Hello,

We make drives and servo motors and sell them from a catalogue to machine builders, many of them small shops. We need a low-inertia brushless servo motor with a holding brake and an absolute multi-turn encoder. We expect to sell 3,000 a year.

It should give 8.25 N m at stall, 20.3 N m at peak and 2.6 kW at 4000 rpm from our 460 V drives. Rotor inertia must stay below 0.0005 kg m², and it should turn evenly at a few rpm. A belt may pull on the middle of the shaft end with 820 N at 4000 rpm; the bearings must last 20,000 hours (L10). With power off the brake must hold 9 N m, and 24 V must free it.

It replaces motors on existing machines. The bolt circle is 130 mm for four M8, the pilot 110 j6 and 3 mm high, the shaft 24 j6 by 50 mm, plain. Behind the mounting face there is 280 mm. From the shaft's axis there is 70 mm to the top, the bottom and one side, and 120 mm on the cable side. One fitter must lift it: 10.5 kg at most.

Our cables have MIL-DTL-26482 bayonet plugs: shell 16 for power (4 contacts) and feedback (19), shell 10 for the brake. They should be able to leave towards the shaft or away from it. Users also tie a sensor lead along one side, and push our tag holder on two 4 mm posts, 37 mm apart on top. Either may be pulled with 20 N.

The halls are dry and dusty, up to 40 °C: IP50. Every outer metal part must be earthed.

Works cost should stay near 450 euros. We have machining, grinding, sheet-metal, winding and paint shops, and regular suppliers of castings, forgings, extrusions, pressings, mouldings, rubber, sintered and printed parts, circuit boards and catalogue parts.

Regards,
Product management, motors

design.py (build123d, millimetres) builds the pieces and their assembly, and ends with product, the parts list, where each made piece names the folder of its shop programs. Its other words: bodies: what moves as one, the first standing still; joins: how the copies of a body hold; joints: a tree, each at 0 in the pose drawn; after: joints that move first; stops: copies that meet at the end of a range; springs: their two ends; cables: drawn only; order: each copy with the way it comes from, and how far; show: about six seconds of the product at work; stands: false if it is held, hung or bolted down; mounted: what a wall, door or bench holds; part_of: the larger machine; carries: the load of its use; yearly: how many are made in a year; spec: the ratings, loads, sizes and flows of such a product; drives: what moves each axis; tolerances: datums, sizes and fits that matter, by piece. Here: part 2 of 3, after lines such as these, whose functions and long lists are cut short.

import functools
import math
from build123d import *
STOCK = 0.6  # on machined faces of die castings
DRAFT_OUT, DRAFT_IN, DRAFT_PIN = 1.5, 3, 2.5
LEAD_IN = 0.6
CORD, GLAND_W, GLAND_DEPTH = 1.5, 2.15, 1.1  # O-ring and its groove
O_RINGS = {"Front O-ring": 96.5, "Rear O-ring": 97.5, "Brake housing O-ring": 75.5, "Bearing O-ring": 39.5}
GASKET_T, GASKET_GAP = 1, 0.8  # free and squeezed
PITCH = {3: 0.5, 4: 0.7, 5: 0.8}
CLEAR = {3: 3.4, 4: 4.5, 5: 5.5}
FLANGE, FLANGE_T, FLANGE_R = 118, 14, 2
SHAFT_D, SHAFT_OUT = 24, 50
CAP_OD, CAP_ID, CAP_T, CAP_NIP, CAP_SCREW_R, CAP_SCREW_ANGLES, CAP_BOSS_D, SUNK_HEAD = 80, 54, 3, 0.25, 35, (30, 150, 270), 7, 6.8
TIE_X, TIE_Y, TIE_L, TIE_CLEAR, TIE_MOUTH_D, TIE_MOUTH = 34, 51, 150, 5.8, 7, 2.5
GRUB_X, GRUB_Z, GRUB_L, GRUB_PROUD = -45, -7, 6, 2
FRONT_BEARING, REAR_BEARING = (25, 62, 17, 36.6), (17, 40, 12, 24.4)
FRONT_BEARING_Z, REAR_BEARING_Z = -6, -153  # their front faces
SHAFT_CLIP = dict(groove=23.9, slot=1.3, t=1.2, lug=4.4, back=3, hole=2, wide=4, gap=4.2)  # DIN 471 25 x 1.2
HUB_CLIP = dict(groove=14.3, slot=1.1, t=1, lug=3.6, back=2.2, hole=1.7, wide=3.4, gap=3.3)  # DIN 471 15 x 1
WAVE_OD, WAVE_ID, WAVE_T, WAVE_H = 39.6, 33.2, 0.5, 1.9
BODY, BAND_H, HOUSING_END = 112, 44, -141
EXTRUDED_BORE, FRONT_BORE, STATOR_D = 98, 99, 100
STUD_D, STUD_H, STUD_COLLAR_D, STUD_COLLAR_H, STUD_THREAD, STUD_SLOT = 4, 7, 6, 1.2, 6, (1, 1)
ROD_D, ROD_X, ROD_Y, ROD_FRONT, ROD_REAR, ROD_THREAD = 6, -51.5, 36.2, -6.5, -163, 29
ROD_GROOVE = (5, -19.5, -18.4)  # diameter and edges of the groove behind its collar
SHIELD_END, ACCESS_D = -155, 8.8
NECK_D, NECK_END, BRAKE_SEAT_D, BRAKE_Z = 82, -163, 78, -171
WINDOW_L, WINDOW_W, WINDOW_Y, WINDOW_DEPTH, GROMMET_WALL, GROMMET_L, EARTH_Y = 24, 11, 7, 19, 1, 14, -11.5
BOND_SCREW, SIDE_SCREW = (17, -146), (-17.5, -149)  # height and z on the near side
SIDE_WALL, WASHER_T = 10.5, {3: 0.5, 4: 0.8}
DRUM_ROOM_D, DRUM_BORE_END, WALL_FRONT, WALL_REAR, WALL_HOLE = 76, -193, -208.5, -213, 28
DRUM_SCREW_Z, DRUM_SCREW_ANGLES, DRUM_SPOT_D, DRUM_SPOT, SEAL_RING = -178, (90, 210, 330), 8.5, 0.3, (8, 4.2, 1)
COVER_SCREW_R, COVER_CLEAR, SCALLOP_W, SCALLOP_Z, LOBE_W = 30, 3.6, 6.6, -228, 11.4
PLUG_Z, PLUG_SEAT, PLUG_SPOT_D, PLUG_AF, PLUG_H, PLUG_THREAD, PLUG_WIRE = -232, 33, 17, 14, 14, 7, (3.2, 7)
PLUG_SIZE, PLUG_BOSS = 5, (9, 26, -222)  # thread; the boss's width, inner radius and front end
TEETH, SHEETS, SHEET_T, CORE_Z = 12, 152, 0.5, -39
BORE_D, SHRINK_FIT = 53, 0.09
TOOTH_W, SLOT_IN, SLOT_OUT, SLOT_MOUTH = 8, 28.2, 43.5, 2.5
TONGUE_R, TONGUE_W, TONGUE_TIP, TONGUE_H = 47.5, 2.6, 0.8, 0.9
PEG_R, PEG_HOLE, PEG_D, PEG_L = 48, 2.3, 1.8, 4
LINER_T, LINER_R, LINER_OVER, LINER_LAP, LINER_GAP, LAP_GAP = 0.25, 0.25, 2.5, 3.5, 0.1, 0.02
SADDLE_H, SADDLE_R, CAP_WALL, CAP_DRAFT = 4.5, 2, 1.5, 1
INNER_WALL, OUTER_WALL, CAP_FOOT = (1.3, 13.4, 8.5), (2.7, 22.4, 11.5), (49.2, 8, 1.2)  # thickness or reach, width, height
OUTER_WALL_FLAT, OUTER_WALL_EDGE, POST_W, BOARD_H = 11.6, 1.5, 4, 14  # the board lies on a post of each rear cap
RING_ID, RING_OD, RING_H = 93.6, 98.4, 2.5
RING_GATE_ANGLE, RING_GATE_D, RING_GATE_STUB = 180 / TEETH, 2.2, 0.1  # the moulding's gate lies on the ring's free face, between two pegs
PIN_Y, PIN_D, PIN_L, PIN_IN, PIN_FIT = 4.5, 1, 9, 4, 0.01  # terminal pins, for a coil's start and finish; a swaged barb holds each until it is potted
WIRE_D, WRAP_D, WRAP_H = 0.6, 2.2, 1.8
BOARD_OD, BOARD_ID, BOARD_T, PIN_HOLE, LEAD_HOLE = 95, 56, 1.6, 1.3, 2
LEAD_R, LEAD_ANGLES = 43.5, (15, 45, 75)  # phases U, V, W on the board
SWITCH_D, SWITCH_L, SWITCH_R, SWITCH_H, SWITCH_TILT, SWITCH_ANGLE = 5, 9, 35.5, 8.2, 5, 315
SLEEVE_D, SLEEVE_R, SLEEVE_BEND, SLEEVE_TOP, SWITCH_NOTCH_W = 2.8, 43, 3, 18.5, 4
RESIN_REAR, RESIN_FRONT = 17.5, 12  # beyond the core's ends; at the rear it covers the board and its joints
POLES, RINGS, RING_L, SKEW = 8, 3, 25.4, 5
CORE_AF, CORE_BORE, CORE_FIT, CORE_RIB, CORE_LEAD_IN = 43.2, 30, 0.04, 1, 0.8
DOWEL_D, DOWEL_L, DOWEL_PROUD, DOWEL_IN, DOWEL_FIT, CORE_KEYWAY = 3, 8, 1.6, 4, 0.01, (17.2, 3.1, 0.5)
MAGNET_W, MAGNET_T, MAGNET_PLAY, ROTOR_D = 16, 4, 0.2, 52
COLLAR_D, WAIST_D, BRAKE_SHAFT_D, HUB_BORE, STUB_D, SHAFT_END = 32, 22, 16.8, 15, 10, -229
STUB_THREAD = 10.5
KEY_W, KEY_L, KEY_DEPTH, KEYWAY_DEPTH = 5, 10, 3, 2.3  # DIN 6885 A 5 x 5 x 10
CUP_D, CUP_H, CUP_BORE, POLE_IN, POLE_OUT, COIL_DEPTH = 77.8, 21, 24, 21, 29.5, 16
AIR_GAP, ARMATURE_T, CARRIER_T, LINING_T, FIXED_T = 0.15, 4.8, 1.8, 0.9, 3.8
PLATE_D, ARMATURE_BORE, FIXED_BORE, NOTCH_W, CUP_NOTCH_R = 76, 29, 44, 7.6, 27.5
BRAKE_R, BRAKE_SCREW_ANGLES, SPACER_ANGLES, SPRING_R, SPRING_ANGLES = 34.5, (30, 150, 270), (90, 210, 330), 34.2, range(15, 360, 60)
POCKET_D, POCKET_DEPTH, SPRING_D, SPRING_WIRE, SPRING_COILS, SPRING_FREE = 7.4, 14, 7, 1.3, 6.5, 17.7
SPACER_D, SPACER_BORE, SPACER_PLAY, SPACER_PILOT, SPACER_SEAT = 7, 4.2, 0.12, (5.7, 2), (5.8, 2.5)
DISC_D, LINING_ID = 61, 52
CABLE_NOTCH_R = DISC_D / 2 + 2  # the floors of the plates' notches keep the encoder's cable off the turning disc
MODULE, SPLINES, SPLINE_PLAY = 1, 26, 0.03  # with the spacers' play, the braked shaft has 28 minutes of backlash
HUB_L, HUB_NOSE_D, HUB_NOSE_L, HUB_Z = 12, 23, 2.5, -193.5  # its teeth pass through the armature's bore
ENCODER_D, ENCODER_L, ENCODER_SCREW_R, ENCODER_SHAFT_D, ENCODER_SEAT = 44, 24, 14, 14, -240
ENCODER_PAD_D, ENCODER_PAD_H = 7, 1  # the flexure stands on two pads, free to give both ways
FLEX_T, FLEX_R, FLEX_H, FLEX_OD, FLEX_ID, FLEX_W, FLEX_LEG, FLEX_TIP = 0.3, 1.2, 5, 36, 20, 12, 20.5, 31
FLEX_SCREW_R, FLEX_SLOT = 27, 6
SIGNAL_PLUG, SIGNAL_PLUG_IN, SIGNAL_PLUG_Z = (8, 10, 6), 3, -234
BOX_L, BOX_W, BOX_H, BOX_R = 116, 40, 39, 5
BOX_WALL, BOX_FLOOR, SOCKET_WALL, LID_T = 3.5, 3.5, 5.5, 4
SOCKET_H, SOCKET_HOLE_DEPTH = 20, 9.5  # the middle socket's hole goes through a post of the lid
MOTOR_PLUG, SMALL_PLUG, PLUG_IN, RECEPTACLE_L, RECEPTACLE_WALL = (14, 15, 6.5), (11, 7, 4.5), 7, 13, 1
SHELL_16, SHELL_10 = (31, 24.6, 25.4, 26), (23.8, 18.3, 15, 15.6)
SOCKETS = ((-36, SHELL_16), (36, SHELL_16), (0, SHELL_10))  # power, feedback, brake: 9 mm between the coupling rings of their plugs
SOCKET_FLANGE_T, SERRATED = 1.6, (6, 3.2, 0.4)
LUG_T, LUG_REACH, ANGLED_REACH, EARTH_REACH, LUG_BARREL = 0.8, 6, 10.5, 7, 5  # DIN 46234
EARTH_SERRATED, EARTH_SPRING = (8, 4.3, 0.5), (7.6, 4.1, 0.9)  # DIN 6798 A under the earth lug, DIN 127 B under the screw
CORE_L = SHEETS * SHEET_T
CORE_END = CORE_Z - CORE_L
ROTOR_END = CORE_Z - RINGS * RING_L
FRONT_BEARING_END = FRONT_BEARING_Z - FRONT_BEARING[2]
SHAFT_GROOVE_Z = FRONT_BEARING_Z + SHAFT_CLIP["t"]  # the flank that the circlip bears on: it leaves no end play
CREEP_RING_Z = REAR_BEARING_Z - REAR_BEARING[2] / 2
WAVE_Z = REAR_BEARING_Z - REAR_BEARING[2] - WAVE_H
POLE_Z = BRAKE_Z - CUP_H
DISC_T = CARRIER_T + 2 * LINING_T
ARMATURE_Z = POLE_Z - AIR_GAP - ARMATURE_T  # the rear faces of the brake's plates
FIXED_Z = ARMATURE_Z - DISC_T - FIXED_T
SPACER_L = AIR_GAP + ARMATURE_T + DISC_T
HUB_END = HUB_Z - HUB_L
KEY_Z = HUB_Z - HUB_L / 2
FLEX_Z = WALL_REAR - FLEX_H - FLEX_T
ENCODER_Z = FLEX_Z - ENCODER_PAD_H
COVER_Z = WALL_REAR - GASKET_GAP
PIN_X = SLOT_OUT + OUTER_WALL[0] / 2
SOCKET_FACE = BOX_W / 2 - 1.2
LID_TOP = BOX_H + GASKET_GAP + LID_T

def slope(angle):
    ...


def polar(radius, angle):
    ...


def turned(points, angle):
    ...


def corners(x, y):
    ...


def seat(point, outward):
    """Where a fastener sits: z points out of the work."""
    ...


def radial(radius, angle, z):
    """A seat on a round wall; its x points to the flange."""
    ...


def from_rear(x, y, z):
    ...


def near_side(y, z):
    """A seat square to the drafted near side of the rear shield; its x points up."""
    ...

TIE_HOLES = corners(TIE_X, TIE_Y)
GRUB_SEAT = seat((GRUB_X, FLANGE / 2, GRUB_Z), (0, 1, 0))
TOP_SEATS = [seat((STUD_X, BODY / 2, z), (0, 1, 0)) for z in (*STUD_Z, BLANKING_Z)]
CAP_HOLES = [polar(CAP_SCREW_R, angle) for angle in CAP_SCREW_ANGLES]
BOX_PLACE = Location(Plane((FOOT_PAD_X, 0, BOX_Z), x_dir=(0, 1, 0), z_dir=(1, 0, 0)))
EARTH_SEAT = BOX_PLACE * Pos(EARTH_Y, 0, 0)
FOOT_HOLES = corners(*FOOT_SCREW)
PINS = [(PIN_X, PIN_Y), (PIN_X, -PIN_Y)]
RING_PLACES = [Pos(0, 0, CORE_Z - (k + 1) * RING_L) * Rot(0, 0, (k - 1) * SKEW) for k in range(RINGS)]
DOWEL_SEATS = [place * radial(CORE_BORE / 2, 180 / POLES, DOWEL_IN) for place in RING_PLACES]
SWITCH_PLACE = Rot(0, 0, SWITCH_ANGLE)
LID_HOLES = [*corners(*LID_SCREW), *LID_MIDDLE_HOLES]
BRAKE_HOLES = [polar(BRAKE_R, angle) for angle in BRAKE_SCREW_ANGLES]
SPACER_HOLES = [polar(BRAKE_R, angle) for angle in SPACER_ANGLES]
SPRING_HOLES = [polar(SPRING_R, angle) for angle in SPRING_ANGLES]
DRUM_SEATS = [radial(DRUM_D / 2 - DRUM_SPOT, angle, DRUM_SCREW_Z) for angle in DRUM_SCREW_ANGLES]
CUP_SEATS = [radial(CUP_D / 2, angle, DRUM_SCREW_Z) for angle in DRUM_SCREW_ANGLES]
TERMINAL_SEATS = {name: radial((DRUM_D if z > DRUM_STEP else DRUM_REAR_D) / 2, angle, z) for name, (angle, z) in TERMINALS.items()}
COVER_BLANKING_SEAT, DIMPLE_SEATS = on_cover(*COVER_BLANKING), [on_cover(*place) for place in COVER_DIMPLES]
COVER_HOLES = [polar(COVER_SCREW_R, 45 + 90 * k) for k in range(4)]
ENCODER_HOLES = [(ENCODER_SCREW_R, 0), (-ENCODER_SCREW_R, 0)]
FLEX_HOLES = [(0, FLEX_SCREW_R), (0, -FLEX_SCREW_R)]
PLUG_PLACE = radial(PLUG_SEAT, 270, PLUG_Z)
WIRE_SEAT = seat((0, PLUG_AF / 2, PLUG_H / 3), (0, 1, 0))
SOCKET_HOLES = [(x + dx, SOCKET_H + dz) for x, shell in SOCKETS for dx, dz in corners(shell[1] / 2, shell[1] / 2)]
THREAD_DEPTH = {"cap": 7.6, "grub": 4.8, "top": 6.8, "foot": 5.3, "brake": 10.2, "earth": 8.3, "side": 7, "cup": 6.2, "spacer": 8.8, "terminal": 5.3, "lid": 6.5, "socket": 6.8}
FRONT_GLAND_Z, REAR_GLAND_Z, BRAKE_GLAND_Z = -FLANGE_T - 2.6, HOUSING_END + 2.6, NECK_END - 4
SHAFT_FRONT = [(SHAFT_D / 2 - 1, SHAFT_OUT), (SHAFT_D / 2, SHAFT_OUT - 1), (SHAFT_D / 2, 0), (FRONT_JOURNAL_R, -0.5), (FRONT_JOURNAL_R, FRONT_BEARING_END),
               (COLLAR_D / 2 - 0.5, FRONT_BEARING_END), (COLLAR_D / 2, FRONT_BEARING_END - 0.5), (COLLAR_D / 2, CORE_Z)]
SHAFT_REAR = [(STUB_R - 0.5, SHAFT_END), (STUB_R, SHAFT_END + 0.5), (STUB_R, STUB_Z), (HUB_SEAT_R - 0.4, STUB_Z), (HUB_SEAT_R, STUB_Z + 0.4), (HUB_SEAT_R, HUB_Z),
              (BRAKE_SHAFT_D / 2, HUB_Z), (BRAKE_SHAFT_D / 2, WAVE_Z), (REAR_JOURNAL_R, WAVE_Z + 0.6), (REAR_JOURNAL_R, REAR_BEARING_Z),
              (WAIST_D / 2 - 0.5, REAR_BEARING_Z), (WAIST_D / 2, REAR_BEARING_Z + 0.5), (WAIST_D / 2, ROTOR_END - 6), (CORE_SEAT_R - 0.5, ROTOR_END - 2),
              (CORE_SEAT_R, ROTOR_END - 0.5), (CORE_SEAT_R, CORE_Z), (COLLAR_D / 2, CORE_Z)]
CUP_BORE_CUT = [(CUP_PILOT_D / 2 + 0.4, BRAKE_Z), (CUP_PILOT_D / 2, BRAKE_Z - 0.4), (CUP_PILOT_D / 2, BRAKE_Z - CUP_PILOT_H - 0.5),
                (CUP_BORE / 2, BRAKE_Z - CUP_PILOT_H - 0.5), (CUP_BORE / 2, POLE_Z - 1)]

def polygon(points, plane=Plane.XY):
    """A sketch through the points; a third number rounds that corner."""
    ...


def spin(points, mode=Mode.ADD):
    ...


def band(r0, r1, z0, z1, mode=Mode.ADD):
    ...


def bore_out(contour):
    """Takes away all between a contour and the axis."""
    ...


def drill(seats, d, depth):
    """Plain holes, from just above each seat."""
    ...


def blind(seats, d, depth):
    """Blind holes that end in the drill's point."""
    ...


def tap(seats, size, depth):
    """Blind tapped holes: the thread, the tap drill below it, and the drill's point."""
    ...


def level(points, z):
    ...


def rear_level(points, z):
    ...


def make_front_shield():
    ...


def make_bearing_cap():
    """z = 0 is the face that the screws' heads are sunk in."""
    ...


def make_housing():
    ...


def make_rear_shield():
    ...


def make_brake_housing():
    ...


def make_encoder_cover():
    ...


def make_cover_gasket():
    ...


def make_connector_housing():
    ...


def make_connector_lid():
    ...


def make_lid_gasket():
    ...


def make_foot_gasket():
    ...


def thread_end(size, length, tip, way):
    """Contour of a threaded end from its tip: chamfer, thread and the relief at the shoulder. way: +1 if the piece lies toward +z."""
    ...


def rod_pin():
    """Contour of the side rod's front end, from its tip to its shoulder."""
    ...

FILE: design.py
def make_side_rod():
    front, rear = rod_pin(), thread_end(5, ROD_THREAD, ROD_REAR, 1)
    with BuildPart() as rod:
        spin([(0, ROD_FRONT), *front, (ROD_D / 2, front[-1][1]), (ROD_D / 2, rear[-1][1]), *reversed(rear), (0, ROD_REAR)])
        band(ROD_GROOVE[0] / 2, ROD_D, *ROD_GROOVE[1:], Mode.SUBTRACT)
    return rod.part


def make_top_stud():
    with BuildPart() as stud:
        spin([(0, -STUD_THREAD), *thread_end(3, STUD_THREAD, -STUD_THREAD, 1), (STUD_COLLAR_D / 2, 0), (STUD_COLLAR_D / 2, STUD_COLLAR_H), (STUD_D / 2, STUD_COLLAR_H),
              (STUD_D / 2, STUD_H), (0, STUD_H)])
        with Locations((0, 0, STUD_H)):  # screwdriver slot
            Box(STUD_COLLAR_D, STUD_SLOT[0], 2 * STUD_SLOT[1], mode=Mode.SUBTRACT)
    return stud.part


def make_screen_plug():
    with BuildPart() as plug:
        with BuildSketch():
            RegularPolygon(PLUG_AF / 2, 6, major_radius=False)
        extrude(amount=PLUG_H)
        spin([(PLUG_AF / 2, PLUG_H), (PLUG_AF / 2 + 2, PLUG_H), (PLUG_AF / 2 + 2, PLUG_H - 2 * slope(30))], Mode.SUBTRACT)
        spin([(0, -PLUG_THREAD), *thread_end(PLUG_SIZE, PLUG_THREAD, -PLUG_THREAD, 1), (0, 0)])
        drill([WIRE_SEAT], *PLUG_WIRE)  # a bonding lead is soldered in here
    return plug.part


def tooth_outline():
    """One tooth along the x axis, before it is trimmed to the bore and the outside: a tongue on one side of its yoke, a groove on the other."""
    half = 180 / TEETH
    c, s = polar(1, half)
    side = [*turned([(BORE_D / 2 - 2, -SLOT_MOUTH / 2)], half), (SLOT_IN, (SLOT_IN * s - SLOT_MOUTH / 2) / c), (SLOT_IN, TOOTH_W / 2), (SLOT_OUT, TOOTH_W / 2)]
    joint = [(SLOT_OUT / c, 0), (TONGUE_R - TONGUE_W / 2, 0), (TONGUE_R - TONGUE_TIP / 2, TONGUE_H), (TONGUE_R + TONGUE_TIP / 2, TONGUE_H), (TONGUE_R + TONGUE_W / 2, 0), (BODY / 2, 0)]
    return [*((x, -y) for x, y in side), *turned(joint, -half), *turned(joint[::-1], half), *reversed(side)]


def make_lamination():
    with BuildPart() as sheet:
        with BuildSketch():
            add(polygon(tooth_outline()))
            Circle((STATOR_D + SHRINK_FIT) / 2, mode=Mode.INTERSECT)
            Circle(BORE_D / 2, mode=Mode.SUBTRACT)
            with Locations((PEG_R, 0)):
                Circle(PEG_HOLE / 2, mode=Mode.SUBTRACT)
        extrude(amount=SHEET_T)
    return sheet.part


def slot_width(x, short):
    """From the tooth's flank at x to a plane that lies so far short of the slot's middle."""
    return x * slope(180 / TEETH) - TOOTH_W / 2 - short / math.cos(math.pi / TEETH)


def liner_path(inset=0):
    """The liner's outer face, or one inset from it: short flap, tooth tip, tooth, yoke, long flap. The origin is the corner behind the tooth's tip."""
    near, far = inset, SLOT_OUT - SLOT_IN - inset
    over, under = LINER_GAP / 2 + inset, LINER_GAP / 2 + LINER_T + LAP_GAP + inset
    flap = lambda x, short: (x, slot_width(SLOT_IN + x, short))
    lean = inset * math.sin(math.pi / TEETH)
    return [flap(2 * LINER_T + LINER_LAP + lean, under), flap(near, under), (near, inset), (far, inset), flap(far, over), flap(2 * LINER_T + lean, over)]


def make_slot_liner():
    outside, inside = ([path[0], *((*p, radius) for p in path[1:-1]), path[-1]] for path, radius in ((liner_path(), LINER_R + LINER_T), (liner_path(LINER_T), LINER_R)))
    with BuildPart() as liner:
        extrude(polygon([*outside, *reversed(inside)]), CORE_L / 2 + LINER_OVER, both=True)
    return liner.part


def outer_wall_outline():
    thick, wide, _ = OUTER_WALL
    side = [(SLOT_OUT + thick, OUTER_WALL_FLAT / 2), (SLOT_OUT + OUTER_WALL_EDGE, wide / 2), (SLOT_OUT, wide / 2)]
    return [*side, *((x, -y) for x, y in reversed(side))]


def make_end_cap():
    """Stands on the end of the tooth that lies along x."""
    with BuildPart() as cap:
        extrude(polygon([(-TOOTH_W / 2, 0), (TOOTH_W / 2, 0), (TOOTH_W / 2, SADDLE_H, SADDLE_R), (-TOOTH_W / 2, SADDLE_H, SADDLE_R)], Plane.YZ.offset(SLOT_IN - 0.5)), SLOT_OUT - SLOT_IN + 1)
        thick, wide, high = INNER_WALL
        with BuildSketch():
            with Locations((SLOT_IN - thick / 2, 0)):
                Rectangle(thick, wide)
        extrude(amount=high, taper=CAP_DRAFT)
        thick, _, high = OUTER_WALL
        extrude(polygon(outer_wall_outline()), high, taper=CAP_DRAFT)
        with BuildSketch(Plane.XY.offset(high)):  # post for the board
            with Locations((PIN_X, 0)):
                Rectangle(thick - 0.7, POST_W)
        extrude(amount=BOARD_H - high, taper=CAP_DRAFT)
        drill(level(PINS, high), PIN_D - PIN_FIT, PIN_IN)
        reach, wide, high = CAP_FOOT
        with BuildSketch():  # forked foot under the retaining ring
            with Locations((SLOT_OUT + 1, 0)):
                Rectangle(reach - SLOT_OUT - 1, wide, align=(Align.MIN, Align.CENTER))
            with Locations((PEG_R + 1, 0)):
                SlotCenterToCenter(2, PEG_HOLE, mode=Mode.SUBTRACT)
        extrude(amount=high)
        with BuildSketch():  # the saddle is cored from below
            with Locations(((SLOT_IN + SLOT_OUT) / 2, 0)):
                RectangleRounded(SLOT_OUT - SLOT_IN - 1, TOOTH_W - 2 * CAP_WALL, 1)
        extrude(amount=SADDLE_H - CAP_WALL, taper=5, mode=Mode.SUBTRACT)
    return cap.part


def make_retaining_ring():
    with BuildPart() as ring:
        band(RING_ID / 2, RING_OD / 2, 0, RING_H)
        with PolarLocations(PEG_R, TEETH):
            add(make_peg())
    return ring.part


def make_peg():
    length = CAP_FOOT[2] + PEG_L
    with BuildPart() as peg:
        spin([(0, 0), (PEG_D / 2, 0), (PEG_D / 2 - 0.05, 0.4 - length), (PEG_D / 2 - 0.35, -length), (0, -length)])
    return peg.part


def coil_section(x, build):
    """Outline of the turns round a tooth at x, wound up to that build; z = 0 is the core's rear end."""
    with BuildSketch(Plane.YZ.offset(x), mode=Mode.PRIVATE) as turns:
        with Locations((0, -CORE_L / 2)):
            RectangleRounded(TOOTH_W + 2 * (LINER_T + build), CORE_L + 2 * (SADDLE_H + build), SADDLE_R + build)
    return turns.sketch


def coil_build(x):
    return slot_width(x, LINER_GAP / 2 + 2 * LINER_T + LAP_GAP) - LINER_T


def make_stator_coil():
    ends = (SLOT_IN + LINER_T, SLOT_OUT - LINER_T)
    wrap = (OUTER_WALL[2] + BOARD_H) / 2
    with BuildPart() as coil:
        loft([coil_section(x, coil_build(x)) for x in ends], ruled=True)
        extrude(coil_section(SLOT_IN, 0), SLOT_OUT - SLOT_IN, mode=Mode.SUBTRACT)
        with Locations(*level(PINS, wrap)):  # start and finish rise over the wall, and are wound round their pins
            Cylinder(WRAP_D / 2, WRAP_H)
            with Locations((-OUTER_WALL[0], 0, WIRE_D / 2)):
                Box(OUTER_WALL[0], WIRE_D, WIRE_D, align=(Align.MIN, Align.CENTER, Align.MAX))
                Box(WIRE_D, WIRE_D, SADDLE_H, align=(Align.MIN, Align.CENTER, Align.MAX))
            Cylinder(PIN_D / 2 + 0.02, WRAP_H, mode=Mode.SUBTRACT)
    return coil.part


def pin_holes():
    """For each coil, its start and its finish on the board."""
    return [turned(PINS, 360 / TEETH * k) for k in range(TEETH)]


def make_winding_board():
    with BuildPart() as board:
        with BuildSketch():
            Circle(BOARD_OD / 2)
            Circle(BOARD_ID / 2, mode=Mode.SUBTRACT)
            with Locations(*[hole for pair in pin_holes() for hole in pair]):
                Circle(PIN_HOLE / 2, mode=Mode.SUBTRACT)
            with Locations(*[polar(LEAD_R, angle) for angle in LEAD_ANGLES]):
                Circle(LEAD_HOLE / 2, mode=Mode.SUBTRACT)
            with PolarLocations(SLEEVE_R + 5, 1, SWITCH_ANGLE):
                SlotCenterToCenter(10, SWITCH_NOTCH_W, mode=Mode.SUBTRACT)
        extrude(amount=BOARD_T)
    return board.part


def make_thermal_switch():
    """In its insulating sleeve, which runs on over its leads; z = 0 is the core's rear end."""
    knee = SLEEVE_R, SWITCH_H + (SLEEVE_R - SWITCH_R) * slope(SWITCH_TILT)
    with BuildPart() as switch:
        with Locations((SWITCH_R, 0, SWITCH_H)):
            Cylinder(SWITCH_D / 2, SWITCH_L, rotation=(0, 90 - SWITCH_TILT, 0))
        fillet(switch.edges().filter_by(GeomType.CIRCLE), 0.8)
        with BuildLine(Plane.XZ) as leads:
            FilletPolyline((SWITCH_R, SWITCH_H), knee, (SLEEVE_R, SLEEVE_TOP), radius=SLEEVE_BEND)
        with BuildSketch(Plane((SLEEVE_R, 0, SLEEVE_TOP))):
            Circle(SLEEVE_D / 2)
        sweep(path=leads.line)
    return switch.part


def make_potting():
    """The resin round both winding ends, over the board and in the slots' mouths; z = 0 is the core's rear end."""
    with BuildPart() as wound:
        loft([coil_section(x, coil_build(x) + 0.01) for x in (SLOT_IN - 0.01, SLOT_OUT + 0.01)], ruled=True)
        thick, wide, high = INNER_WALL
        with Locations((SLOT_IN - thick / 2, 0, -CORE_L / 2)):
            Box(thick, wide, CORE_L + 2 * high)
        extrude(polygon(outer_wall_outline(), Plane.XY.offset(-CORE_L / 2)), CORE_L / 2 + OUTER_WALL[2], both=True)
        with Locations((PIN_X, 0, -CORE_L / 2)):
            Box(OUTER_WALL[0] - 0.7, POST_W, CORE_L + 2 * BOARD_H)
        with Locations(*level(PINS, OUTER_WALL[2] - 2)):
            with Locations((-0.8, 0)):
                Box(2 * WRAP_D, WRAP_D + 0.1, BOARD_H + 2 - OUTER_WALL[2], align=(Align.CENTER, Align.CENTER, Align.MIN))
            Cylinder(PIN_D / 2 + 0.05, PIN_L - PIN_IN + 2.1, align=(Align.CENTER, Align.CENTER, Align.MIN))
    with BuildPart() as resin:
        inner, liners = BORE_D / 2 + 0.1, CORE_L / 2 + LINER_OVER + 0.05
        band(inner, STATOR_D / 2, 0, RESIN_REAR)
        band(inner, FRONT_BORE / 2, -CORE_L - RESIN_FRONT, -CORE_L)
        with PolarLocations((inner + SLOT_IN) / 2 + 0.2, TEETH, 180 / TEETH), Locations((0, 0, -CORE_L / 2)):
            Box(SLOT_IN - inner, SLOT_MOUTH - 0.1, CORE_L)
        with BuildSketch(Plane.XY.offset(-CORE_L / 2)):
            RegularPolygon(SLOT_OUT + 0.05, TEETH, major_radius=False, rotation=180 / TEETH)
            RegularPolygon(SLOT_IN - 0.05, TEETH, major_radius=False, rotation=180 / TEETH, mode=Mode.SUBTRACT)
        extrude(amount=liners, both=True, mode=Mode.SUBTRACT)
        band(SLOT_OUT + 1, STATOR_D, -CORE_L - CAP_FOOT[2] - RING_H, CAP_FOOT[2] + RING_H, Mode.SUBTRACT)
        with Locations((*polar(PEG_R, RING_GATE_ANGLE), CAP_FOOT[2] + RING_H)):  # the resin flows round the stub of the ring's gate
            Cylinder(RING_GATE_D / 2 + 0.1, 3 * RING_GATE_STUB, mode=Mode.SUBTRACT)
        band(BOARD_ID / 2, BOARD_OD / 2, BOARD_H, BOARD_H + BOARD_T, Mode.SUBTRACT)
        with PolarLocations(0, TEETH):
            add(wound.part, mode=Mode.SUBTRACT)
        add(SWITCH_PLACE * make_thermal_switch(), mode=Mode.SUBTRACT)
    return max(resin.solids(), key=lambda solid: solid.volume)


def make_shaft():
    with BuildPart() as shaft:
        spin([(0, SHAFT_OUT), *SHAFT_FRONT[:-1], *reversed(SHAFT_REAR), (0, SHAFT_END)])
        band(SHAFT_CLIP["groove"] / 2, COLLAR_D, SHAFT_GROOVE_Z - SHAFT_CLIP["slot"], SHAFT_GROOVE_Z, Mode.SUBTRACT)
        band(HUB_CLIP["groove"] / 2, COLLAR_D, HUB_END - HUB_CLIP["slot"], HUB_END, Mode.SUBTRACT)
        with BuildSketch(Plane.YZ.offset(HUB_BORE / 2 - KEY_DEPTH)):
            with Locations((0, KEY_Z)):
                SlotOverall(KEY_L, KEY_W, rotation=90)
        extrude(amount=KEY_DEPTH + 1, mode=Mode.SUBTRACT)
        tap([from_rear(0, 0, SHAFT_END)], 4, STUB_THREAD)
        blind(DOWEL_SEATS, DOWEL_D - DOWEL_FIT, DOWEL_L - DOWEL_PROUD + 1)
    return shaft.part


def core_outline():
    """Eight flats, with a rib between each two that locates the magnets."""
    flat, half = CORE_AF / 2, (MAGNET_W + MAGNET_PLAY) / 2
    pole = [(flat + CORE_RIB, -half), (flat, -half), (flat, half), (flat + CORE_RIB, half)]
    return [p for k in range(POLES) for p in turned(pole, 360 / POLES * k)]


def core_keyways():
    """Two opposite keyways, each under a rib."""
    return polygon([(*p, CORE_KEYWAY[2]) for p in turned(corners(CORE_KEYWAY[0], CORE_KEYWAY[1] / 2), 180 / POLES)])


def make_rotor_core():
    with BuildPart() as core:
        extrude(polygon(core_outline()), RING_L)
        extrude(core_keyways(), RING_L, mode=Mode.SUBTRACT)
        bore_out([(CORE_BORE / 2 + CORE_LEAD_IN, 0), (CORE_BORE / 2, CORE_LEAD_IN), (CORE_BORE / 2, RING_L - CORE_LEAD_IN), (CORE_BORE / 2 + CORE_LEAD_IN, RING_L)])
    return core.part


def make_rotor_magnet():
    with BuildPart() as magnet:
        with BuildSketch(Plane.XY.offset(MAGNET_PLAY / 2)):
            Circle(CORE_AF / 2 + MAGNET_T)
            with Locations((CORE_AF / 2, 0)):
                Rectangle(2 * MAGNET_T, MAGNET_W, align=(Align.MIN, Align.CENTER), mode=Mode.INTERSECT)
        extrude(amount=RING_L - MAGNET_PLAY)
    return magnet.part


def make_tube(outside, inside, length):
    with BuildPart() as tube:
        band(inside / 2, outside / 2, 0, length)
    return tube.part


def make_brake_cup():
    with BuildPart() as cup:
        spin([(0, BRAKE_Z), (CUP_D / 2 - 0.5, BRAKE_Z), (CUP_D / 2, BRAKE_Z - 0.5), (CUP_D / 2, POLE_Z + 0.5), (CUP_D / 2 - 0.5, POLE_Z), (0, POLE_Z)])
        bore_out(CUP_BORE_CUT)
        band(POLE_IN, POLE_OUT, POLE_Z, POLE_Z + COIL_DEPTH, Mode.SUBTRACT)
        drill(rear_level(SPRING_HOLES, POLE_Z), POCKET_D, POCKET_DEPTH)
        drill(rear_level(BRAKE_HOLES, POLE_Z), CLEAR[4], CUP_H)
        drill(rear_level(SPACER_HOLES, POLE_Z), *SPACER_SEAT)
        tap(rear_level(SPACER_HOLES, POLE_Z), 4, THREAD_DEPTH["spacer"])
        with BuildSketch(Plane.XY.offset(POLE_Z)):  # cable notch, open to the rim
            with Locations((CUP_NOTCH_R + 10, 0)):
                SlotOverall(20, NOTCH_W)
        extrude(amount=CUP_H, mode=Mode.SUBTRACT)
        tap(CUP_SEATS, 4, THREAD_DEPTH["cup"])
    return cup.part


def make_brake_plate(bore, thickness, guide_w):
    """Its rim has notches for the cable and the mounting screws, and three of guide_w at the spacers."""
    with BuildPart() as plate:
        with BuildSketch():
            Circle(PLATE_D / 2)
            Circle(bore / 2, mode=Mode.SUBTRACT)
            for angles, radius, width in (((0,), CABLE_NOTCH_R + NOTCH_W / 2, NOTCH_W), (BRAKE_SCREW_ANGLES, BRAKE_R, NOTCH_W), (SPACER_ANGLES, BRAKE_R, guide_w)):
                for angle in angles:
                    with PolarLocations(radius + 5, 1, angle):
                        SlotCenterToCenter(10, width, mode=Mode.SUBTRACT)
        extrude(amount=thickness)
    return plate.part


def make_brake_armature():
    return make_brake_plate(ARMATURE_BORE, ARMATURE_T, SPACER_D + SPACER_PLAY)


def make_brake_fixed_plate():
    return make_brake_plate(FIXED_BORE, FIXED_T, CLEAR[4])


def spacer_contour():
    """From the pilot's end to the face under the fixed plate, at z = 0."""
    r, end = SPACER_PILOT[0] / 2, SPACER_L + SPACER_PILOT[1]
    return [(r - 0.3, end), (r, end - 0.3), (r, SPACER_L), (SPACER_D / 2, SPACER_L), (SPACER_D / 2, 0)]


def make_brake_spacer():
    outside = spacer_contour()
    with BuildPart() as spacer:
        spin([(SPACER_BORE / 2, outside[0][1]), *outside, (SPACER_BORE / 2, 0)])
    return spacer.part


def make_brake_spring():
    return make_tube(SPRING_D, SPRING_D - 2 * SPRING_WIRE, POCKET_DEPTH + AIR_GAP)


def spline(root, tip, extra):
    """An involute spline of 20 degrees, its teeth thicker by extra; a gap lies on the x axis."""
    pitch, step = MODULE * SPLINES / 2, 360 / SPLINES
    base = pitch * math.cos(math.radians(20))
    involute = lambda r: math.tan(a := math.acos(min(base / r, 1))) - a
    half = lambda r: math.degrees((math.pi * MODULE / 2 + extra) / (2 * pitch) + involute(pitch) - involute(r))
    with BuildSketch(mode=Mode.PRIVATE) as teeth:
        with BuildLine():
            for k in range(SPLINES):
                rise, fall = ([polar(r, (k + 0.5) * step + side * half(r)) for r in (root, pitch, tip)] for side in (-1, 1))
                ThreePointArc(*rise)
                RadiusArc(rise[2], fall[2], -tip)
                ThreePointArc(*reversed(fall))
                RadiusArc(fall[0], polar(root, (k + 1.5) * step - half(root)), -root)
        make_face()
    return teeth.sketch


def make_brake_hub():
    pitch = MODULE * SPLINES / 2
    with BuildPart() as hub:
        extrude(spline(pitch - 1.25 * MODULE, pitch + MODULE, 0), HUB_L - HUB_NOSE_L)
        tip, top = pitch + MODULE, HUB_L - HUB_NOSE_L
        spin([(tip - LEAD_IN, top), (tip + 1, top), (tip + 1, top - LEAD_IN - 1)], Mode.SUBTRACT)
        band(0, HUB_NOSE_D / 2, 0, HUB_L)
        bore_out([(HUB_BORE / 2 + 0.3, 0), (HUB_BORE / 2, 0.3), (HUB_BORE / 2, HUB_L - 0.3), (HUB_BORE / 2 + 0.3, HUB_L)])
        Box(HUB_BORE / 2 + KEYWAY_DEPTH, KEY_W, HUB_L, align=(Align.MIN, Align.CENTER, Align.MIN), mode=Mode.SUBTRACT)
    return hub.part


def disc_teeth():
    pitch = MODULE * SPLINES / 2
    return spline(pitch - 0.8 * MODULE, pitch + 1.2 * MODULE, 2 * SPLINE_PLAY)


def make_friction_disc():
    """The steel carrier of the two linings."""
    with BuildPart() as disc:
        band(0, DISC_D / 2, 0, CARRIER_T)
        extrude(disc_teeth(), CARRIER_T, mode=Mode.SUBTRACT)
    return disc.part


def make_encoder_flexure():
    """The ring lies on z = 0, on the encoder's pads; the feet stand FLEX_H higher."""
    outer = FLEX_R + FLEX_T
    side = [(FLEX_LEG, 0, outer), (FLEX_LEG, FLEX_H, FLEX_R), (FLEX_TIP, FLEX_H), (FLEX_TIP, FLEX_H + FLEX_T),
            (FLEX_LEG - FLEX_T, FLEX_H + FLEX_T, outer), (FLEX_LEG - FLEX_T, FLEX_T, FLEX_R)]
    with BuildPart() as flexure:
        extrude(polygon([*side, *((-p[0], *p[1:]) for p in reversed(side))], Plane.YZ), FLEX_W / 2, both=True)
        band(0, FLEX_OD / 2, 0, FLEX_T)
        with BuildSketch():
            Circle(FLEX_ID / 2)
            with Locations(*ENCODER_HOLES):
                Circle(CLEAR[3] / 2)
            with Locations(*FLEX_HOLES):  # slots, to set the encoder's zero
                SlotOverall(FLEX_SLOT, CLEAR[3])
        extrude(amount=FLEX_H + FLEX_T, mode=Mode.SUBTRACT)
    return flexure.part

# Bought parts


def make_encoder_body():
    """z = 0 is its front face."""
    bore = ENCODER_SHAFT_D / 2 + 0.05
    with BuildPart() as body:
        spin([(bore, 0), (ENCODER_D / 2, 0), (ENCODER_D / 2, -8), (ENCODER_D / 2 - 0.4, -8), (ENCODER_D / 2 - 0.4, -ENCODER_L, 2), (bore, -ENCODER_L),
              (bore, -10.2), (18.5, -10.2), (18.5, -8.8), (bore, -8.8)])
        with Locations(*ENCODER_HOLES):
            Cylinder(ENCODER_PAD_D / 2, 2 * ENCODER_PAD_H)
        drill(level(ENCODER_HOLES, ENCODER_PAD_H), 3, 7)
        with Locations((ENCODER_D / 2, 0, SIGNAL_PLUG_Z - ENCODER_Z)):
            Box(2 * SIGNAL_PLUG_IN, SIGNAL_PLUG[1] - 0.04, SIGNAL_PLUG[2] - 0.04, mode=Mode.SUBTRACT)
    return body.part


def make_encoder_rotor():
    """Hollow shaft with the glass disc."""
    r, floor, head = ENCODER_SHAFT_D / 2, SHAFT_END - ENCODER_Z, ENCODER_SEAT - ENCODER_Z
    with BuildPart() as rotor:
        spin([(STUB_D / 2 + 0.4, 1), (r, 1), (r, -8.9), (18, -8.9), (18, -10.1), (r, -10.1), (r, -ENCODER_L), (4, -ENCODER_L), (4, head),
              (CLEAR[4] / 2, head), (CLEAR[4] / 2, floor), (STUB_D / 2, floor), (STUB_D / 2, 0.6)])
    return rotor.part


def make_signal_plug():
    with BuildPart() as plug:
        Box(*SIGNAL_PLUG, align=(Align.MIN, Align.CENTER, Align.CENTER))
    return plug.part


def plug_section(size, grow=0):
    """One corner is cut off, as the key."""
    w, t = size[1] / 2 + grow, size[2] / 2 + grow
    return polygon([(w, -t), (w, t - 1.5), (w - 1.5, t), (-w, t), (-w, -t)], Plane.YZ)


def make_inner_plug(size):
    """Lies along x from its nose at 0; its leads leave the far end."""
    with BuildPart() as plug:
        extrude(plug_section(size), size[0])
    return plug.part


def make_receptacle(size):
    with BuildPart() as receptacle:
        with Locations((PLUG_IN, 0)):
            Box(RECEPTACLE_L, size[1] + 2 * RECEPTACLE_WALL, size[2] + 2 * RECEPTACLE_WALL, align=(Align.MAX, Align.CENTER, Align.CENTER))
        extrude(plug_section(size, 0.05), PLUG_IN, mode=Mode.SUBTRACT)
    return receptacle.part


def make_socket(shell, pins, pin_d):
    """z = 0 is the back of its flange. pins: (radius, count) for each circle of contacts."""
    flange, pitch, barrel, _ = shell
    mouth = SOCKET_FLANGE_T + 11
    with BuildPart() as socket:
        with BuildSketch():
            RectangleRounded(flange, flange, (flange - pitch) / 2)
            with Locations(*corners(pitch / 2, pitch / 2)):
                Circle(1.6, mode=Mode.SUBTRACT)
        extrude(amount=SOCKET_FLANGE_T)
        spin([(0, -8), (barrel / 2, -8), (barrel / 2, mouth - 0.4), (barrel / 2 - 0.4, mouth), (barrel / 2 - 1.4, mouth), (barrel / 2 - 1.4, 3), (0, 3)])
        with Locations(*[radial(barrel / 2, angle, mouth - 3.5) for angle in (90, 210, 330)]):  # bayonet pins
            Cylinder(1, 2)
        with Locations((0, barrel / 2 - 1.4, 3)):  # key
            Box(2, 1.6, 8, align=(Align.CENTER, Align.CENTER, Align.MIN))
        for radius, count in pins:  # contacts, with solder cups behind
            with Locations((0, 0, -1)), PolarLocations(radius, count, 45):
                Cylinder(pin_d / 2, 22)
    return socket.part


def make_socket_gasket(shell):
    flange, pitch, _, hole = shell
    with BuildPart() as gasket:
        with BuildSketch():
            RectangleRounded(flange, flange, (flange - pitch) / 2)
            Circle(hole / 2, mode=Mode.SUBTRACT)
            with Locations(*corners(pitch / 2, pitch / 2)):
                Circle(CLEAR[3] / 2, mode=Mode.SUBTRACT)
        extrude(amount=GASKET_T)
    return gasket.part


def raceway(radius, width):
    return [(radius, 0.35 * width), (radius - 0.8, 0.42 * width), (radius - 0.8, 0.58 * width), (radius, 0.65 * width)]


def make_inner_ring(bearing):
    bore, _, width, land = bearing
    with BuildPart() as ring:
        spin([(bore / 2, 0, 0.6), (land / 2, 0), *raceway(land / 2, width), (land / 2, width), (bore / 2, width, 0.6)])
    return ring.part


def make_outer_ring(bearing):
    """With balls and seals."""
    _, outside, width, land = bearing
    inner, lip = land / 2 + 0.05, outside / 2 - 3.6
    with BuildPart() as ring:
        spin([(inner, 0.3), (lip, 0.3), (lip, 0), (outside / 2, 0, 0.6), (outside / 2, width, 0.6), (lip, width), (lip, width - 0.3), (inner, width - 0.3), *reversed(raceway(inner, width))])
    return ring.part


def make_shaft_circlip(groove, slot, t, lug, back, hole, wide, gap):
    inner, across = groove / 2, (gap + wide) / 2
    down = math.sqrt((inner + lug - hole) ** 2 - across**2)
    with BuildPart() as ring:
        with BuildSketch():
            with Locations((0, 0.2 * back)):
                Circle(inner + 0.8 * back)
            with Locations((-across, -0.6 * inner), (across, -0.6 * inner)):
                Rectangle(wide, inner + lug, align=(Align.CENTER, Align.MAX))
            Circle(inner + lug, mode=Mode.INTERSECT)
            Circle(inner, mode=Mode.SUBTRACT)
            Rectangle(gap, inner + 2 * lug, align=(Align.CENTER, Align.MAX), mode=Mode.SUBTRACT)
            with Locations((-across, -down), (across, -down)):
                Circle(hole / 2, mode=Mode.SUBTRACT)
        extrude(amount=t)
    return ring.part


def make_wave_washer():
    wave = (WAVE_H - WAVE_T) / 2
    inner, outer = (Edge.make_spline([(*polar(d / 2, a), wave + polar(wave, 3 * a)[0]) for a in range(0, 360, 10)], periodic=True) for d in (WAVE_ID, WAVE_OD))
    with BuildPart() as washer:
        extrude(Face.make_surface_from_curves(inner, outer), amount=WAVE_T, dir=(0, 0, 1))
    return washer.part


def make_grommet():
    """z = 0 is the underside of its lip."""
    with BuildPart() as grommet:
        for grow, height in ((3, GROMMET_WALL), (0.1, -GROMMET_L)):
            with BuildSketch():
                SlotOverall(WINDOW_L + grow, WINDOW_W + grow)
                SlotOverall(WINDOW_L - 2 * GROMMET_WALL, WINDOW_W - 2 * GROMMET_WALL, mode=Mode.SUBTRACT)
            extrude(amount=height)
    return grommet.part


def make_key():
    with BuildPart() as key:
        with BuildSketch():
            SlotOverall(KEY_L, KEY_W)
        extrude(amount=KEY_W)
        chamfer(key.edges().filter_by(Plane.XY), 0.3)
    return key.part


def make_o_ring(bore):
    with BuildPart() as ring:
        Torus((bore + CORD) / 2, CORD / 2)
    return ring.part


def shank(size, length):
    bevel = 0.6 * PITCH[size]
    return [(size / 2, 0), (size / 2, bevel - length), (size / 2 - bevel, -length), (0, -length)]


def hexagon(across_flats, z0, z1, mode=Mode.ADD):
    extrude(polygon([polar(across_flats / math.sqrt(3), 60 * k) for k in range(6)], Plane.XY.offset(z0)), z1 - z0, mode=mode)


@functools.cache
def make_cap_screw(size, length):
    head, key = {3: (5.5, 2.5), 4: (7, 3), 5: (8.5, 4)}[size]
    with BuildPart() as screw:
        spin([(0, size), (head / 2 - 0.1 * size, size), (head / 2, 0.9 * size), (head / 2, 0), *shank(size, length)])
        hexagon(key, 0.45 * size, size, Mode.SUBTRACT)
    return screw.part


@functools.cache
def make_button_screw(size, length):
    head, high, key = 1.9 * size, 0.55 * size, {3: 2, 4: 2.5}[size]
    with BuildPart() as screw:
        spin([(0, high), (0.21 * head, high), (0.455 * head, 0.4 * high), (head / 2, 0.15 * high), (head / 2, 0), *shank(size, length)])
        hexagon(key, 0.37 * high, high, Mode.SUBTRACT)
    return screw.part


def make_countersunk_screw(length):
    with BuildPart() as screw:
        spin([(0, 0), (SUNK_HEAD / 2 - 0.02, 0), (1.5, 1.52 - SUNK_HEAD / 2), *shank(3, length)[1:]])
        hexagon(2, -1.1, 0, Mode.SUBTRACT)
    return screw.part


def make_set_screw(length):
    with BuildPart() as screw:
        spin([(0, 0), *shank(3, length)])
        hexagon(1.5, -1.5, 0, Mode.SUBTRACT)
    return screw.part


def make_pin(d, length):
    with BuildPart() as pin:
        Cylinder(d / 2, length, align=(Align.CENTER, Align.CENTER, Align.MIN))
        chamfer(pin.edges().filter_by(GeomType.CIRCLE), d / 10)
    return pin.part


def make_hexagon_head(across_flats, height):
    r = across_flats / 2
    with BuildPart() as head:
        hexagon(across_flats, 0, height)
        spin([(0, 0), (r, 0), (r + 1, slope(30)), (r + 1, height - slope(30)), (r, height), (0, height)], Mode.INTERSECT)
    return head.part


def make_hexagon_screw(length):
    with BuildPart() as screw:
        add(make_hexagon_head(7, 2.8))
        spin([(0, 0), *shank(4, length)])
    return screw.part


def make_nut(height):
    with BuildPart() as nut:
        add(make_hexagon_head(8, height))
        Hole(2.5, 2 * height)
    return nut.part


def make_ring_terminal(size, barrel_d, reach=LUG_REACH, bent=False):
    """The palm lies on z = 0; the wire leaves along x, or along z if bent."""
    palm = 2 * size
    with BuildPart() as lug:
        with BuildSketch():
            Circle(palm / 2)
            Rectangle(reach + (0 if bent else 2), 0.7 * barrel_d, align=(Align.MIN, Align.CENTER))
            Circle(size / 2 + 0.15, mode=Mode.SUBTRACT)
        extrude(amount=LUG_T)
        mouth = Plane((reach, 0, 0)) if bent else Plane((reach, 0, barrel_d / 2 + 0.05), z_dir=(1, 0, 0))
        with BuildSketch(mouth):
            Circle(barrel_d / 2)
        extrude(amount=LUG_BARREL)
        with BuildSketch(mouth.offset(LUG_BARREL)):
            Circle(barrel_d / 2 - 0.6)
        extrude(amount=2 - LUG_BARREL, mode=Mode.SUBTRACT)
    return lug.part


def make_cable_clip():
    """A P-clip for a 3 mm lead that runs along y."""
    with BuildPart() as clip:
        with BuildSketch(Plane.XZ):
            with Locations((6.5, 2.2)):
                Circle(2.15)
            with Locations((-3.5, 0)):
                Rectangle(9.5, 2 * LUG_T, align=(Align.MIN, Align.MIN))
            with Locations((6.5, 2.2)):
                Circle(1.55, mode=Mode.SUBTRACT)
        extrude(amount=3.5, both=True)
        Hole(CLEAR[3] / 2, 3)
    return clip.part


# Places
MOTOR = Location(Plane((0, 0, FLANGE / 2), x_dir=(0, 1, 0), z_dir=(1, 0, 0)))
CORE_FRONT, CORE_REAR = MOTOR * Pos(0, 0, CORE_Z), MOTOR * from_rear(0, 0, CORE_END)
SEGMENTS = [MOTOR * Rot(0, 0, 360 / TEETH * k) for k in range(TEETH)]
SEGMENT_FRONTS, SEGMENT_REARS = ([place * end for place in SEGMENTS] for end in (Pos(0, 0, CORE_Z), from_rear(0, 0, CORE_END)))
ROTOR_RINGS = [MOTOR * place for place in RING_PLACES]
BOX = MOTOR * BOX_PLACE
SOCKET_SEATS = [BOX * Location(Plane((x, SOCKET_FACE, SOCKET_H), x_dir=(-1, 0, 0), z_dir=(0, 1, 0))) for x, _ in SOCKETS]
SQUEEZED = Pos(0, 0, (GASKET_GAP - GASKET_T) / 2)
UNDER, OVER = Pos(0, 0, LUG_T), Pos(0, 0, 2 * LUG_T)
UPPER, CLIP, REAR = (MOTOR * TERMINAL_SEATS[name] for name in ("upper", "clip", "rear"))
BOND = MOTOR * near_side(*BOND_SCREW)
BONDING_SEATS = [BOND * OVER, MOTOR * near_side(*SIDE_SCREW)]
EARTH = MOTOR * EARTH_SEAT
EARTH_LUG = EARTH * Pos(0, 0, EARTH_SERRATED[2]) * Rot(0, 0, 180)
ROD_LUG = MOTOR * from_rear(ROD_X, ROD_Y, SHIELD_END) * Rot(0, 0, 10)
LEAD_LUGS = [BOND, BOND * UNDER * Rot(0, 0, 190)]
DRUM_LUGS = [UPPER * Rot(0, 0, 55), UPPER * UNDER * Rot(0, 0, -60), REAR * Rot(0, 0, 85), REAR * UNDER * Rot(0, 0, -35)]


def on_back_wall(size, x, z, turn):
    """An inner plug in its receptacle, which is bonded to the connector housing's drafted back wall."""
    y = BOX_WALL - BOX_W / 2 + (BOX_H + STOCK - z) * slope(DRAFT_OUT)
    return BOX * Location(Plane((x, y, z), x_dir=(1, 0, 0), z_dir=(0, 1, slope(DRAFT_OUT)))) * Pos(0, 0, size[2] / 2 + RECEPTACLE_WALL) * Rot(0, 0, turn)


MOTOR_PAIR, BRAKE_PAIR, SWITCH_PAIR = on_back_wall(MOTOR_PLUG, -22, 21, 0), on_back_wall(SMALL_PLUG, 13, 25, 90), on_back_wall(SMALL_PLUG, 25, 25, 90)


def at(z, x=0, y=0):
    return MOTOR * Pos(x, y, z)


def point(place, x=0, y=0, z=0):
    return (place * Pos(x, y, z)).position


def way(place, x=0, y=0, z=0):
    return point(place, x, y, z) - place.position


def lug_end(place):
    """Where a lead lies in a ring terminal, and the way it leaves."""
    return point(place, LUG_REACH + 2.5, 0, 2.2), way(place, x=1)


def contact(socket, radius, angle):
    """The solder cup of a socket's contact."""
    return point(SOCKET_SEATS[socket], *polar(radius, angle), GASKET_GAP - 12), way(SOCKET_SEATS[socket], z=-1)


def lead(d, finish, start, middle, end):
    """A lead between two ends, each a point and the way it leaves, through points of the motor's frame."""
    points = [start[0], *(point(MOTOR, *p) for p in middle), end[0]]
    ways = [start[1], *(((b - a).normalized() + (c - b).normalized()) for a, b, c in zip(points, points[1:], points[2:])), -end[1]]
    return {"d": d, "finish": finish, "through": [["stator", [round(v, 2) for v in p], [round(v, 3) for v in w.normalized()]] for p, w in zip(points, ways)]}


def in_box(*points):
    """Points of the connector housing's frame, in the motor's."""
    return [tuple(point(BOX_PLACE, *p)) for p in points]


def through_window(across, along):
    return in_box((across, along, -GROMMET_L + 1), (across, along, GROMMET_WALL))


def plug_end(pair, size, y):
    return point(pair, size[0], y), way(pair, x=1)


def receptacle_end(pair, y):
    return point(pair, PLUG_IN - RECEPTACLE_L, y), way(pair, x=-1)


def copies(name, count, first=1):
    return [f"{name}-{k}" for k in range(first, first + count)]


def put(names, side=None, travel=30, **more):
    step = {"put": [names] if isinstance(names, str) else names, **more}
    return {**step, "from": [round(v, 4) for v in side], "travel": travel} if side else step


def outward(place):
    return tuple(way(place, z=1))


if __name__ == "__main__":
    lamination, liner, cap, ring, coil = make_lamination(), make_slot_liner(), make_end_cap(), make_retaining_ring(), make_stator_coil()
    core, magnet, spring, spacer, stud = make_rotor_core(), make_rotor_magnet(), make_brake_spring(), make_brake_spacer(), make_top_stud()
    nut, washer, hexagon_screw = make_nut(4.7), make_tube(7, 3.2, WASHER_T[3]), make_hexagon_screw(10)
    pin, dowel, lining, sunk_screw = make_pin(PIN_D, PIN_L), make_pin(DOWEL_D, DOWEL_L), make_tube(DISC_D, LINING_ID, LINING_T), make_countersunk_screw(10)
    small_plug, small_receptacle = make_inner_plug(SMALL_PLUG), make_receptacle(SMALL_PLUG)
    large_gasket, small_lug, large_lug = make_socket_gasket(SHELL_16), make_ring_terminal(3, 4.4), make_ring_terminal(4, 4.2)
    assembly = Compound(children=[
        MOTOR * make_front_shield(),  # Front shield-1
        MOTOR * make_housing(),  # Housing-1
        MOTOR * make_rear_shield(),  # Rear shield-1
        MOTOR * make_brake_housing(),  # Brake housing-1
        MOTOR * make_encoder_cover(),  # Encoder cover-1
        *[end * Pos(0, 0, -(k + 1) * SHEET_T) * lamination for end in SEGMENT_FRONTS for k in range(SHEETS)],  # Stator lamination
        *[end * Pos(0, 0, -CORE_L / 2) * Rot(flip, 0, 0) * Pos(SLOT_IN, TOOTH_W / 2, 0) * liner for end in SEGMENT_FRONTS for flip in (0, 180)],  # Slot liner
        *[end * cap for end in (*SEGMENT_FRONTS, *SEGMENT_REARS)],  # End cap
        *[end * place * pin for end in SEGMENT_REARS for place in level(PINS, OUTER_WALL[2] - PIN_IN)],  # Terminal pin
        *[end * Pos(0, 0, CAP_FOOT[2]) * ring for end in (CORE_FRONT, CORE_REAR)],  # Retaining ring
        *[end * coil for end in SEGMENT_REARS],  # Stator coil
        CORE_REAR * Pos(0, 0, BOARD_H) * make_winding_board(),  # Winding board-1
        CORE_REAR * SWITCH_PLACE * make_thermal_switch(),  # Thermal switch-1
        CORE_REAR * make_potting(),  # Potting-1
        MOTOR * make_shaft(),  # Shaft-1
        *[MOTOR * place * Pos(0, 0, DOWEL_PROUD - DOWEL_L) * dowel for place in DOWEL_SEATS],  # Skew dowel
        *[place * core for place in ROTOR_RINGS],  # Rotor core
        *[place * Rot(0, 0, 360 / POLES * k) * magnet for place in ROTOR_RINGS for k in range(POLES)],  # Rotor magnet
        at(ROTOR_END) * make_tube(ROTOR_D, CORE_AF + 2 * MAGNET_T, RINGS * RING_L),  # Rotor band-1
        at(FRONT_BEARING_END) * make_inner_ring(FRONT_BEARING),  # Front bearing inner ring-1
        at(FRONT_BEARING_END) * make_outer_ring(FRONT_BEARING),  # Front bearing outer ring-1
        at(WAVE_Z + WAVE_H) * make_inner_ring(REAR_BEARING),  # Rear bearing inner ring-1
        at(WAVE_Z + WAVE_H) * make_outer_ring(REAR_BEARING),  # Rear bearing outer ring-1
        at(FRONT_BEARING_END - CAP_T) * Rot(0, 180, 0) * make_bearing_cap(),  # Bearing cap-1
        *[MOTOR * place * sunk_screw for place in rear_level(CAP_HOLES, FRONT_BEARING_END - CAP_T)],  # Bearing cap screw, thread lock
        at(FRONT_BEARING_Z) * make_shaft_circlip(**SHAFT_CLIP),  # Shaft circlip-1
        at(WAVE_Z) * make_wave_washer(),  # Wave spring washer-1
        at(FRONT_GLAND_Z) * make_o_ring(O_RINGS["Front O-ring"]),  # Front O-ring-1
        at(REAR_GLAND_Z) * make_o_ring(O_RINGS["Rear O-ring"]),  # Rear O-ring-1
        at(BRAKE_GLAND_Z) * make_o_ring(O_RINGS["Brake housing O-ring"]),  # Brake housing O-ring-1
        at(CREEP_RING_Z) * make_o_ring(O_RINGS["Bearing O-ring"]),  # Bearing O-ring-1
        *[MOTOR * place * make_cap_screw(5, TIE_L) for place in rear_level(TIE_HOLES, SHIELD_END)],  # Tie bolt
        at(0, ROD_X, ROD_Y) * make_side_rod(),  # Side rod-1
        *[place * nut for place in (at(HOUSING_END, ROD_X, ROD_Y), ROD_LUG * UNDER)],  # Rod nut
        *[MOTOR * place * stud for place in TOP_SEATS[:2]],  # Top stud
        MOTOR * TOP_SEATS[2] * make_button_screw(3, 6),  # Blanking screw, thread lock-1
        MOTOR * COVER_BLANKING_SEAT * make_button_screw(3, 6),  # Cover blanking screw, thread lock-1
        MOTOR * GRUB_SEAT * Pos(0, 0, GRUB_PROUD) * make_set_screw(GRUB_L),  # Flange set screw, thread lock-1
        MOTOR * make_brake_cup(),  # Brake cup-1
        at(POLE_Z + 1) * make_tube(2 * POLE_OUT - 0.6, 2 * POLE_IN + 0.6, COIL_DEPTH - 1),  # Brake coil-1
        *[at(ARMATURE_Z + ARMATURE_T, *hole) * spring for hole in SPRING_HOLES],  # Brake spring
        at(ARMATURE_Z) * make_brake_armature(),  # Brake armature-1
        at(ARMATURE_Z - LINING_T - CARRIER_T) * make_friction_disc(),  # Brake friction disc-1
        *[at(z) * lining for z in (ARMATURE_Z - LINING_T, ARMATURE_Z - DISC_T)],  # Brake lining
        at(FIXED_Z) * make_brake_fixed_plate(),  # Brake fixed plate-1
        *[at(FIXED_Z + FIXED_T, *hole) * spacer for hole in SPACER_HOLES],  # Brake spacer
        *[MOTOR * place * make_button_screw(4, 20) for place in rear_level(SPACER_HOLES, FIXED_Z)],  # Brake plate screw, thread lock
        *[MOTOR * place * make_cap_screw(4, 30) for place in rear_level(BRAKE_HOLES, POLE_Z)],  # Brake screw, thread lock
        at(HUB_END) * make_brake_hub(),  # Brake hub-1
        MOTOR * radial(HUB_BORE / 2 - KEY_DEPTH, 0, KEY_Z) * make_key(),  # Parallel key-1
        at(HUB_END - HUB_CLIP["t"]) * make_shaft_circlip(**HUB_CLIP),  # Hub circlip-1
        *[MOTOR * place * make_tube(*SEAL_RING) for place in DRUM_SEATS],  # Sealing ring
        *[MOTOR * place * Pos(0, 0, SEAL_RING[2]) * hexagon_screw for place in DRUM_SEATS],  # Housing screw, thread lock
        at(ENCODER_Z) * make_encoder_body(),  # Encoder body-1
        at(ENCODER_Z) * make_encoder_rotor(),  # Encoder rotor-1
        at(SIGNAL_PLUG_Z, ENCODER_D / 2 - SIGNAL_PLUG_IN) * make_signal_plug(),  # Encoder plug-1
        at(FLEX_Z) * make_encoder_flexure(),  # Encoder flexure-1
        MOTOR * from_rear(0, 0, ENCODER_SEAT) * make_cap_screw(4, 20),  # Encoder screw, thread lock-1
        *[at(FLEX_Z + FLEX_T, *hole) * make_cap_screw(3, 6) for hole in ENCODER_HOLES],  # Flexure screw, thread lock
        *[MOTOR * place * make_cap_screw(3, 6) for place in rear_level(FLEX_HOLES, WALL_REAR - FLEX_T - WASHER_T[3])],  # Flexure screw, thread lock
        *[MOTOR * place * washer for place in rear_level(FLEX_HOLES, WALL_REAR - FLEX_T)],  # Flexure washer
        at(COVER_Z) * SQUEEZED * make_cover_gasket(),  # Cover gasket-1
        *[MOTOR * place * make_cap_screw(3, 20) for place in rear_level(COVER_HOLES, SCALLOP_Z)],  # Cover screw, thread lock
        MOTOR * PLUG_PLACE * make_screen_plug(),  # Screen plug-1
        BOX * make_connector_housing(),  # Connector housing-1
        BOX * SQUEEZED * make_foot_gasket(),  # Foot gasket-1
        BOX * Pos(WINDOW_Y, 0, 0) * make_grommet(),  # Grommet-1
        BOX * Pos(0, 0, BOX_H) * SQUEEZED * make_lid_gasket(),  # Lid gasket-1
        BOX * Pos(0, 0, BOX_H + GASKET_GAP) * make_connector_lid(),  # Connector lid-1
        *[BOX * place * make_cap_screw(3, 8) for place in level(FOOT_HOLES, BOX_FLOOR)],  # Foot screw, thread lock
        *[BOX * place * make_tube(*SERRATED) for place in level(LID_HOLES, LID_TOP)],  # Lid washer
        *[BOX * place * make_cap_screw(3, 10) for place in level(LID_HOLES, LID_TOP + SERRATED[2])],  # Lid screw
        SOCKET_SEATS[0] * Pos(0, 0, GASKET_GAP) * make_socket(SHELL_16, [(5.5, 4)], 2.4),  # Power socket-1
        SOCKET_SEATS[1] * Pos(0, 0, GASKET_GAP) * make_socket(SHELL_16, [(0, 1), (4, 6), (8, 12)], 1),  # Feedback socket-1
        SOCKET_SEATS[2] * Pos(0, 0, GASKET_GAP) * make_socket(SHELL_10, [(3, 4)], 1),  # Brake socket-1
        *[place * SQUEEZED * large_gasket for place in SOCKET_SEATS[:2]],  # Large socket gasket
        SOCKET_SEATS[2] * SQUEEZED * make_socket_gasket(SHELL_10),  # Small socket gasket-1
        *[BOX * seat((x, SOCKET_FACE + GASKET_GAP + SOCKET_FLANGE_T, z), (0, 1, 0)) * make_button_screw(3, 8) for x, z in SOCKET_HOLES],  # Socket screw, thread lock
        MOTOR_PAIR * make_receptacle(MOTOR_PLUG),  # Winding receptacle-1
        MOTOR_PAIR * make_inner_plug(MOTOR_PLUG),  # Winding plug-1
        *[place * small_receptacle for place in (BRAKE_PAIR, SWITCH_PAIR)],  # Two-pole receptacle
        *[place * small_plug for place in (BRAKE_PAIR, SWITCH_PAIR)],  # Two-pole plug
        *[place * large_lug for place in LEAD_LUGS],  # Ring terminal M4
        *[place * small_lug for place in DRUM_LUGS],  # Ring terminal M3
        ROD_LUG * make_ring_terminal(5, 6, ANGLED_REACH, bent=True),  # Rod terminal-1
        CLIP * make_cable_clip(),  # Cable clip-1
        EARTH * make_tube(*EARTH_SERRATED),  # Earth serrated washer-1
        EARTH_LUG * make_ring_terminal(4, 4.2, EARTH_REACH, bent=True),  # Earth terminal-1
        EARTH_LUG * UNDER * make_tube(9, 4.3, WASHER_T[4]),  # Earth washer-1
        EARTH_LUG * Pos(0, 0, LUG_T + WASHER_T[4]) * make_tube(*EARTH_SPRING),  # Earth spring washer-1
        EARTH_LUG * Pos(0, 0, LUG_T + WASHER_T[4] + EARTH_SPRING[2]) * make_cap_screw(4, 10),  # Earth screw-1
        *[place * OVER * make_cap_screw(3, 6) for place in (UPPER, CLIP, REAR)],  # Terminal screw, thread lock
        *[place * make_tube(9, 4.3, WASHER_T[4]) for place in BONDING_SEATS],  # Bonding washer
        *[place * Pos(0, 0, WASHER_T[4]) * make_hexagon_screw(8) for place in BONDING_SEATS],  # Bonding screw, thread lock
    ])

FRONT, BACK, UP, FAR = (1, 0, 0), (-1, 0, 0), (0, 0, 1), (0, 1, 0)
BLACK, ZINC, BRIGHT = "#2b2d30 paint", "zinc steel", "bright steel"
